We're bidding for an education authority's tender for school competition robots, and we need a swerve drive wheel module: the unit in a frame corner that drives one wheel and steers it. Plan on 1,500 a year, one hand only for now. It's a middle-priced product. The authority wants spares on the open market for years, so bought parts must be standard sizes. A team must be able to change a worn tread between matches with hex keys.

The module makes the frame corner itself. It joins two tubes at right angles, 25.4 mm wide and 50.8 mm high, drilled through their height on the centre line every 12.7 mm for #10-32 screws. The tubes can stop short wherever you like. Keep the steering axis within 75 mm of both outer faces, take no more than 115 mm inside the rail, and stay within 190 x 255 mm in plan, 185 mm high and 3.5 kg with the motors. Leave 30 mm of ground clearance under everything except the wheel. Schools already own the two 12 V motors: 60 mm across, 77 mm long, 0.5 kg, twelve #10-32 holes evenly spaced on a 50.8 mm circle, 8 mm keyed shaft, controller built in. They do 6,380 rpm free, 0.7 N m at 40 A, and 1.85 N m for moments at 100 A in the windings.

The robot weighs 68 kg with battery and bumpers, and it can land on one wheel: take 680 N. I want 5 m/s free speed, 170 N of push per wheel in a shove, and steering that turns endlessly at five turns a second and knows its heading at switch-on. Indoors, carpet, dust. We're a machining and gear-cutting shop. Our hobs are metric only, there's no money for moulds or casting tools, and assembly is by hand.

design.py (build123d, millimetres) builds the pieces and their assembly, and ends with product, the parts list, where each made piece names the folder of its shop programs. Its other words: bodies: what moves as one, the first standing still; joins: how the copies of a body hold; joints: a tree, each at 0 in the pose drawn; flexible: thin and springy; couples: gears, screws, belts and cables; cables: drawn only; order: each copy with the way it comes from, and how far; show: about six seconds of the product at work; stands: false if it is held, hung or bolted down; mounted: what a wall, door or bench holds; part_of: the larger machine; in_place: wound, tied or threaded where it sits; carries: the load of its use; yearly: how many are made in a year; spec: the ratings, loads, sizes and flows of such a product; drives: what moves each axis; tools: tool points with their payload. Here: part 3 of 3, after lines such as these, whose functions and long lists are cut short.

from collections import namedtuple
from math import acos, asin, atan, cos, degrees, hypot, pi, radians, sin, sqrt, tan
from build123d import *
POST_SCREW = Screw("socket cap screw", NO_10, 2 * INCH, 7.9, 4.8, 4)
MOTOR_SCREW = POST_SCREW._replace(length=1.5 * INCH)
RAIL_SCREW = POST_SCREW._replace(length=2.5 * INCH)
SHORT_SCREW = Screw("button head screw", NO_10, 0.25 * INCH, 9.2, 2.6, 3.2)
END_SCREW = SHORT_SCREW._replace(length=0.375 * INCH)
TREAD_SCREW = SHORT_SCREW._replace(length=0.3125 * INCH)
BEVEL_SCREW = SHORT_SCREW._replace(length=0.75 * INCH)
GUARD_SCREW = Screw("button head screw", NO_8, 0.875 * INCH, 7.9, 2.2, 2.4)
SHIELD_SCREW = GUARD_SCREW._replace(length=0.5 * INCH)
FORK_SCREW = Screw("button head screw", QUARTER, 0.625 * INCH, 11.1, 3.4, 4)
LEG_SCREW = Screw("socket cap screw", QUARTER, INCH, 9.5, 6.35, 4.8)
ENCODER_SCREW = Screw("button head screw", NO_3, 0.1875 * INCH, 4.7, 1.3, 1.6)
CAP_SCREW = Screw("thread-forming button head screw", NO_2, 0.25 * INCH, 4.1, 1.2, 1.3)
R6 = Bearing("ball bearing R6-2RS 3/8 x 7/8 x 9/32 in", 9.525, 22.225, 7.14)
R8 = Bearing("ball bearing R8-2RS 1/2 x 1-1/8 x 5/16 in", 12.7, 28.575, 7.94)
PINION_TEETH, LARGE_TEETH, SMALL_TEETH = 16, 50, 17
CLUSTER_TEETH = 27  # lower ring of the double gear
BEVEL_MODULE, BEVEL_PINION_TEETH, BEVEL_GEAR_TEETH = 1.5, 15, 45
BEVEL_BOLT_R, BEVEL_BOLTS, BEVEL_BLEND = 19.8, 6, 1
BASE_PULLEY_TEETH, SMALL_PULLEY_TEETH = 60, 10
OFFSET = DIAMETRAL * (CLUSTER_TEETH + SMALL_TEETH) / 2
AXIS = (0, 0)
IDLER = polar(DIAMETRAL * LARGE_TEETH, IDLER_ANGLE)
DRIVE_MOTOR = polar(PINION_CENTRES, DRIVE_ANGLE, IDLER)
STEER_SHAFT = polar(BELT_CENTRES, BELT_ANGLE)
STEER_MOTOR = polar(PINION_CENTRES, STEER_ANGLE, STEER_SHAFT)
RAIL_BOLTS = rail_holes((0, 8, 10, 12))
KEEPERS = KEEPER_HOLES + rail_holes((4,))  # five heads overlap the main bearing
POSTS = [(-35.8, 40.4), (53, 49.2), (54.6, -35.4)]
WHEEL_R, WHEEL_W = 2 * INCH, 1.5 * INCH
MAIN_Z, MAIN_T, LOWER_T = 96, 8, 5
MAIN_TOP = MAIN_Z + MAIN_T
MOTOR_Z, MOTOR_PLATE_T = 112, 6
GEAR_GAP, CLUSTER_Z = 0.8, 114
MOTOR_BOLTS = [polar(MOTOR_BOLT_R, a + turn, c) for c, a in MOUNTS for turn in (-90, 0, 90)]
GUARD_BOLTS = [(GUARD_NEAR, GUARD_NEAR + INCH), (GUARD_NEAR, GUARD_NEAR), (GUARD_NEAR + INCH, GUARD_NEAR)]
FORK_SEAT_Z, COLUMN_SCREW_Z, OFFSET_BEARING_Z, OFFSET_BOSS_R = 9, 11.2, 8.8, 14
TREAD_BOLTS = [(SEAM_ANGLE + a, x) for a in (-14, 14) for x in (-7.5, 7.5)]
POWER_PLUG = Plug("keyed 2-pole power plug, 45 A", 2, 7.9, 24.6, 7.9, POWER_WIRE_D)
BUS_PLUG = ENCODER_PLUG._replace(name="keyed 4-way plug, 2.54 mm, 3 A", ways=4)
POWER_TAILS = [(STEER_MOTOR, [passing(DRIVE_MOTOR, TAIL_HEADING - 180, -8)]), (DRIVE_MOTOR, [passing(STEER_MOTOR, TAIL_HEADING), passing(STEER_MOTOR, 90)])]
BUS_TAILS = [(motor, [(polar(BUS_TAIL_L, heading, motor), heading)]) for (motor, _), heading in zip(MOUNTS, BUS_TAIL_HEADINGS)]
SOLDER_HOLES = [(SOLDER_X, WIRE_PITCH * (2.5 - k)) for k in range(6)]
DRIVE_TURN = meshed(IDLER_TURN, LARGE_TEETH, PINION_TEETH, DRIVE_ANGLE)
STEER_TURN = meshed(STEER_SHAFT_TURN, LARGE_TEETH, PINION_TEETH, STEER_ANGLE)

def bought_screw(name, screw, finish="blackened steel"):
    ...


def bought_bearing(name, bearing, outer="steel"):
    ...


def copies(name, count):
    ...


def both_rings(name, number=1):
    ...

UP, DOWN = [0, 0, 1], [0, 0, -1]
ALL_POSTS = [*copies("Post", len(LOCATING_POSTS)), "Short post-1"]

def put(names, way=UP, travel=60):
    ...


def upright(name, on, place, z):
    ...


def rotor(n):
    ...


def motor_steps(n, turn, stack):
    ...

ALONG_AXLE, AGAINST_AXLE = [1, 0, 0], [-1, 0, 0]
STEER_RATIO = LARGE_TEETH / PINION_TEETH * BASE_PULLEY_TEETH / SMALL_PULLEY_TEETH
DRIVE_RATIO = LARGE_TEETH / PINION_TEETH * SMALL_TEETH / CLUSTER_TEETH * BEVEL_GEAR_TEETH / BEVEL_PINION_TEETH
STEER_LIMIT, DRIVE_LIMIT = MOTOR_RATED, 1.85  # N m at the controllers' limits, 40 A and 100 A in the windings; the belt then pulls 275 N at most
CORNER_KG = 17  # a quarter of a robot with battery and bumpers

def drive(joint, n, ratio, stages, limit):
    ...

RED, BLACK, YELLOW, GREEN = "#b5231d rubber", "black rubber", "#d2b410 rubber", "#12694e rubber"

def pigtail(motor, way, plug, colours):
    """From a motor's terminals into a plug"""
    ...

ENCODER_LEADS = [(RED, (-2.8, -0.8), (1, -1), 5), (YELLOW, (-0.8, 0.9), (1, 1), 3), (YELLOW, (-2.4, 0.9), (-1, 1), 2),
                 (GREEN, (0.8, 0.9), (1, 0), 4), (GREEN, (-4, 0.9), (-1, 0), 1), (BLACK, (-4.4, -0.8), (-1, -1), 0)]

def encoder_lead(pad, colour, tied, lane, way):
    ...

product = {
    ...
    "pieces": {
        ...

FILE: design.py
        **bought_bearing("Gear side bearing", R8),
        **bought_bearing("Plain side bearing", R6),
        **bought_screw("Rail screw", RAIL_SCREW),
        **bought_screw("Post screw", POST_SCREW),
        **bought_screw("Motor screw", MOTOR_SCREW),
        **bought_screw("End screw", END_SCREW),
        **bought_screw("Keeper screw", SHORT_SCREW),
        **bought_screw("Tread screw", TREAD_SCREW),
        **bought_screw("Bevel screw", BEVEL_SCREW),
        **bought_screw("Guard screw", GUARD_SCREW),
        **bought_screw("Shield screw", SHIELD_SCREW),
        **bought_screw("Column screw", FORK_SCREW),
        **bought_screw("Gear leg screw", FORK_SCREW),
        **bought_screw("Plain leg screw", LEG_SCREW),
        **bought_screw("Encoder screw", ENCODER_SCREW),
        **bought_screw("Cap screw", CAP_SCREW, "zinc steel"),
    },
    "bodies": {
        "frame": ["Main plate-1"],  # with all that is not named below; the belt too, though it runs round its pulleys
        "fork": ["Base pulley-1", "Pulley flange-1", "Main bearing inner-1", "Column-1", "Column screw-1", "Magnet-1", "Thin bearing outer-1", *copies("Thin bearing inner", 4)[1:],
                 "Gear leg-1", *copies("Gear leg screw", 2), "Mesh shield-1", *copies("Shield screw", 2), "Plain leg-1", *copies("Plain leg screw", 2), "Leg bearing outer-1",
                 "Axle-1", "Wheel spacer-1", "Gear side bearing inner-1", "Plain side bearing inner-1"],
        "wheel": ["Wheel hub-1", "Tread backing-1", "Tread-1", *copies("Tread screw", len(TREAD_BOLTS)), "Bevel gear-1", *copies("Bevel screw", BEVEL_BOLTS),
                  "Gear side bearing outer-1", "Plain side bearing outer-1"],
        "offset shaft": ["Offset shaft-1", "Small gear-1", "E-clip-1", "Bevel pinion-1", "Bevel shim-1", "Thin bearing inner-1", "Leg bearing inner-1"],
        "double gear": ["Double gear hub-1", "Double gear ring-1", "Thin bearing outer-2", "Thin bearing outer-3"],
        "idler": ["Idler shaft-1", "Large gear-2", "Idler spacer-1", "Foot bearing inner-2", "Head bearing inner-2"],
        "steering shaft": ["Steering shaft-1", "Large gear-1", "Steering spacer-1", "Belt flange-1", "Foot bearing inner-1", "Head bearing inner-1"],
        "steering rotor": rotor(1),
        "drive rotor": rotor(2),
    },
    "joins": [
        ["Double gear ring-1", "Double gear hub-1", "press"],
        ["Magnet-1", "Column-1", "glue"],
        ["E-clip-1", "Offset shaft-1", "snap"],
        *[[f"Cable tie-{n}", "Top plate-1", "tie"] for n in (1, 2)],
        ["Tread-1", "Tread backing-1", "glue"],
        ["Main bearing inner-1", "Base pulley-1", "press"],
        ["Pulley flange-1", "Base pulley-1", "press"],
        ["Belt flange-1", "Steering shaft-1", "press"],
        *[[post, "Top plate-1", "press"] for post in ALL_POSTS],
        *[[name, plate, "press"] for name in copies("Motor spacer", len(MOTOR_BOLTS)) for plate in ("Top plate-1", "Motor plate-1")],
        *[[f"Head bearing outer-{n}", "Top plate-1", "press"] for n in (1, 2)],
        *[[f"Foot bearing outer-{n}", "Main plate-1", "press"] for n in (1, 2)],
        *[[f"Thin bearing outer-{n}", host, "press"] for n, host in enumerate(("Base pulley-1", "Double gear hub-1", "Double gear hub-1", "Top plate-1"), 1)],
        ["Leg bearing outer-1", "Gear leg-1", "press"],
        ["Gear side bearing outer-1", "Wheel hub-1", "press"],
        ["Plain side bearing outer-1", "Wheel hub-1", "press"],
    ],
    "joints": [
        {**upright("steering", "frame", AXIS, MAIN_Z), "moves": "fork"},
        {"name": "wheel", "type": "hinge", "on": "fork", "moves": "wheel", "at": [0, 0, WHEEL_R], "axis": ALONG_AXLE},
        upright("offset shaft", "fork", (OFFSET, 0), MAIN_Z + OFFSET_BEARING_Z),
        upright("double gear", "fork", AXIS, CLUSTER_Z),
        upright("idler", "frame", IDLER, MAIN_TOP),
        upright("steering shaft", "frame", STEER_SHAFT, MAIN_TOP),
        upright("steering rotor", "frame", STEER_MOTOR, MOTOR_Z),
        upright("drive rotor", "frame", DRIVE_MOTOR, MOTOR_Z),
    ],
    "couples": [
        {"follows": "steering shaft", "drive": "steering", "ratio": BASE_PULLEY_TEETH / SMALL_PULLEY_TEETH, "between": ["Steering shaft-1", "Base pulley-1"], "belt": "Belt-1"},
        {"follows": "steering rotor", "drive": "steering shaft", "ratio": -LARGE_TEETH / PINION_TEETH, "between": ["Pinion-1", "Large gear-1"]},
        {"follows": "offset shaft", "drive": "wheel", "ratio": BEVEL_GEAR_TEETH / BEVEL_PINION_TEETH, "between": ["Bevel pinion-1", "Bevel gear-1"]},
        {"follows": "double gear", "drive": "offset shaft", "ratio": -SMALL_TEETH / CLUSTER_TEETH, "between": ["Double gear hub-1", "Small gear-1"]},
        {"follows": "idler", "drive": "double gear", "ratio": -1, "between": ["Large gear-2", "Double gear ring-1"]},
        {"follows": "drive rotor", "drive": "idler", "ratio": -LARGE_TEETH / PINION_TEETH, "between": ["Pinion-2", "Large gear-2"]},
    ],
    "drives": [drive("steering", 1, STEER_RATIO, 2, STEER_LIMIT), {**drive("wheel", 2, DRIVE_RATIO, 4, DRIVE_LIMIT), "with": "steering"}],
    "tools": [{"on": "Main plate-1", "at": [0, 0, MAIN_TOP], "payload_kg": CORNER_KG}],
    "carries": [{"on": ["Tread-1"], "newtons": 10 * CORNER_KG, "way": UP}],
    # Supply: the robot's 12 V battery, through its 120 A main breaker and its distribution hub, all outside the module.
    #   12 V, 40 A breaker: Power plug-1, red and black 10 AWG, to the controller in the steering motor (Motor-1), set to 40 A in the windings, which the belt needs
    #   12 V, 40 A breaker: Power plug-2, red and black 10 AWG, to the controller in the drive motor (Motor-2), set to 40 A from the supply and 100 A in the windings
    #   12 V, 2 A fuse: Encoder plug-1, red and black 20 AWG, to the steering encoder's board (60 mA)
    # Signals: CAN in and CAN out, each a yellow and green pair, at Encoder plug-1, Bus plug-1 (Motor-1) and Bus plug-2 (Motor-2); the robot's harness chains them.
    # Each rotor's encoder is wired inside its motor. There is no brake: the controllers short the windings.
    # Stop: the driver's stop button ends the enable frames, and both controllers switch off; the main breaker cuts all three rails.
    # No lead crosses a joint, so the steering turns without end. The gears run open, and are greased by hand.
    # The encoder and each motor come with their own leads and plugs, so each is changed without cutting a wire. The two ties relieve the encoder's solder joints.
    "cables": [
        *[cable for tail in POWER_TAILS for cable in pigtail(*tail, POWER_PLUG, (RED, BLACK))],
        *[encoder_lead(pad, *words) for pad, words in zip(SOLDER_HOLES, ENCODER_LEADS)],
        *[cable for tail in BUS_TAILS for cable in pigtail(*tail, BUS_PLUG, (YELLOW, GREEN) * 2)],
    ],
    # Every screw but the encoder's goes in with medium threadlocker.
    "order": [
        {"put": ["Main plate-1"]},
        put(both_rings("Main bearing"), DOWN, 20),
        put(copies("Keeper screw", len(KEEPERS)), DOWN, 20),
        put(both_rings("Foot bearing", 1), UP, 20),
        put(both_rings("Foot bearing", 2), UP, 20),
        {"group": "pulley", "steps": [
            {"put": ["Base pulley-1"]},
            put(both_rings("Thin bearing", 1), DOWN, 25),
            put("Offset shaft-1", DOWN, 40),
            put("Small gear-1", UP, 25),
            put("E-clip-1", ALONG_AXLE, 30)]},
        put("@pulley", UP, 50),  # pressed in, with the inner ring backed from below
        {"group": "belt", "steps": [{"put": ["Steering shaft-1"]}, put("Belt-1", DOWN, 30), put("Belt flange-1", DOWN, 25)]},
        put("@belt", UP, 40),  # the belt slides down the base pulley's teeth, and the lead-in of the shaft's foot draws it taut
        put("Pulley flange-1", UP, 25),
        put("Bevel pinion-1", DOWN, 30),
        put("Bevel shim-1", DOWN, 20),
        {"group": "gear leg", "steps": [{"put": ["Gear leg-1"]}, put(both_rings("Leg bearing"), UP, 35)]},
        put("@gear leg", DOWN, 40),
        put(copies("Gear leg screw", 2), UP, 40),
        put("Mesh shield-1", ALONG_AXLE, 30),
        put(copies("Shield screw", 2), ALONG_AXLE, 30),
        {"group": "double gear", "steps": [
            {"put": ["Double gear hub-1"]},
            put("Double gear ring-1", UP, 20),
            put(both_rings("Thin bearing", 2), DOWN, 20),
            put(both_rings("Thin bearing", 3), UP, 20)]},
        put("@double gear", UP, 35),
        {"group": "column", "steps": [{"put": ["Column-1"]}, put("Magnet-1", UP, 20)]},
        put("@column", UP, 40),
        put("Column screw-1", DOWN, 80),
        {"group": "wheel", "steps": [
            {"put": ["Wheel hub-1"]},
            {"put": ["Tread backing-1"], "in_place": "wound"},  # one end is screwed down first, and the strip is pulled round to the other screws
            *[put(f"Tread screw-{n}", [0, sin(radians(a)), -cos(radians(a))], 20) for n, (a, _) in enumerate(TREAD_BOLTS, 1)],
            {"put": ["Tread-1"], "in_place": "wound"},
            put(both_rings("Gear side bearing"), ALONG_AXLE, 25),
            put(both_rings("Plain side bearing"), AGAINST_AXLE, 20),
            put("Bevel gear-1", ALONG_AXLE, 20),
            put(copies("Bevel screw", BEVEL_BOLTS), ALONG_AXLE, 35),
            put("Wheel spacer-1", ALONG_AXLE, 45)]},
        {"put": ["@wheel"], "path": [[-4.6, 0, 0], [0, 0, -75]]},
        put("Plain leg-1", DOWN, 105),
        put(copies("Plain leg screw", 2), DOWN, 40),
        put("Axle-1", AGAINST_AXLE, 85),
        put("Idler shaft-1", UP, 50),
        put("Large gear-1", UP, 40),
        put("Large gear-2", UP, 30),
        put(["Steering spacer-1", "Idler spacer-1"], UP, 30),
        {"group": "top plate", "steps": [
            {"put": ["Top plate-1"]},
            put(both_rings("Thin bearing", 4), DOWN, 15),
            *[put(both_rings("Head bearing", n), DOWN, 15) for n in (1, 2)],
            put(ALL_POSTS, DOWN, 15),
            put(copies("Motor spacer", len(MOTOR_BOLTS)), DOWN, 15)]},
        put("@top plate", UP, 50),
        put(copies("Post screw", len(POSTS)), UP, 60),
        put("Motor plate-1", DOWN, 30),  # pressed onto the spacers, where it stays
        *motor_steps(1, STEER_TURN, ("Short pinion spacer", "Key", "Pinion", "Long pinion spacer", "Pinion shim")),
        *motor_steps(2, DRIVE_TURN, ("Short pinion spacer", "Long pinion spacer", "Key", "Pinion", "Pinion shim")),
        put(copies("End screw", 2), UP, 20),
        {"group": "encoder", "steps": [
            {"put": ["Encoder adapter-1"]},
            put("Encoder base-1", UP, 20),
            put(copies("Encoder screw", 2), UP, 20),
            put("Encoder board-1", UP, 20),
            put("Encoder cap-1", UP, 20),
            put("Cap screw-1", UP, 20)]},
        put("@encoder", UP, 25),
        put("Encoder guard-1", UP, 25),
        put(copies("Guard screw", len(GUARD_BOLTS)), UP, 30),
        {"put": copies("Cable tie", 2), "in_place": "tied"},
        put([*copies("Power plug", 2), *copies("Bus plug", 2), "Encoder plug-1"], DOWN, 55),
        put(copies("Frame spacer", len(RAIL_BOLTS)), DOWN, 60),
        put("Lower plate-1", DOWN, 50),
        put(copies("Rail screw", len(RAIL_BOLTS)), DOWN, 75),
    ],
    "show": [
        {"move": {"wheel": 360}, "seconds": 1.5, "steady": True},
        {"move": {"steering": 72, "wheel": 720}, "seconds": 1.5},
        {"move": {"steering": -180, "wheel": 1080}, "seconds": 2},
        {"move": {"steering": 0, "wheel": 1440}, "seconds": 1.5},
    ],
    "stands": False,
    "mounted": ["Main plate-1", "Lower plate-1"],
    "part_of": "competition robot drivetrain",
    "spec": {"grams": 2970, "size": [169, 228, None], "volts": 12, "loads": [
        {"on": "Tread-1", "newtons": 4 * 10 * CORNER_KG, "way": UP, "at": [0, 0, 0]},  # the whole robot lands on one wheel
        {"joint": "wheel", "newton_metres": 10},  # where the tread slips
        {"joint": "steering", "newton_metres": round(STEER_LIMIT * STEER_RATIO, 1)}]},  # the motor at its limit, with no loss in the gears
}
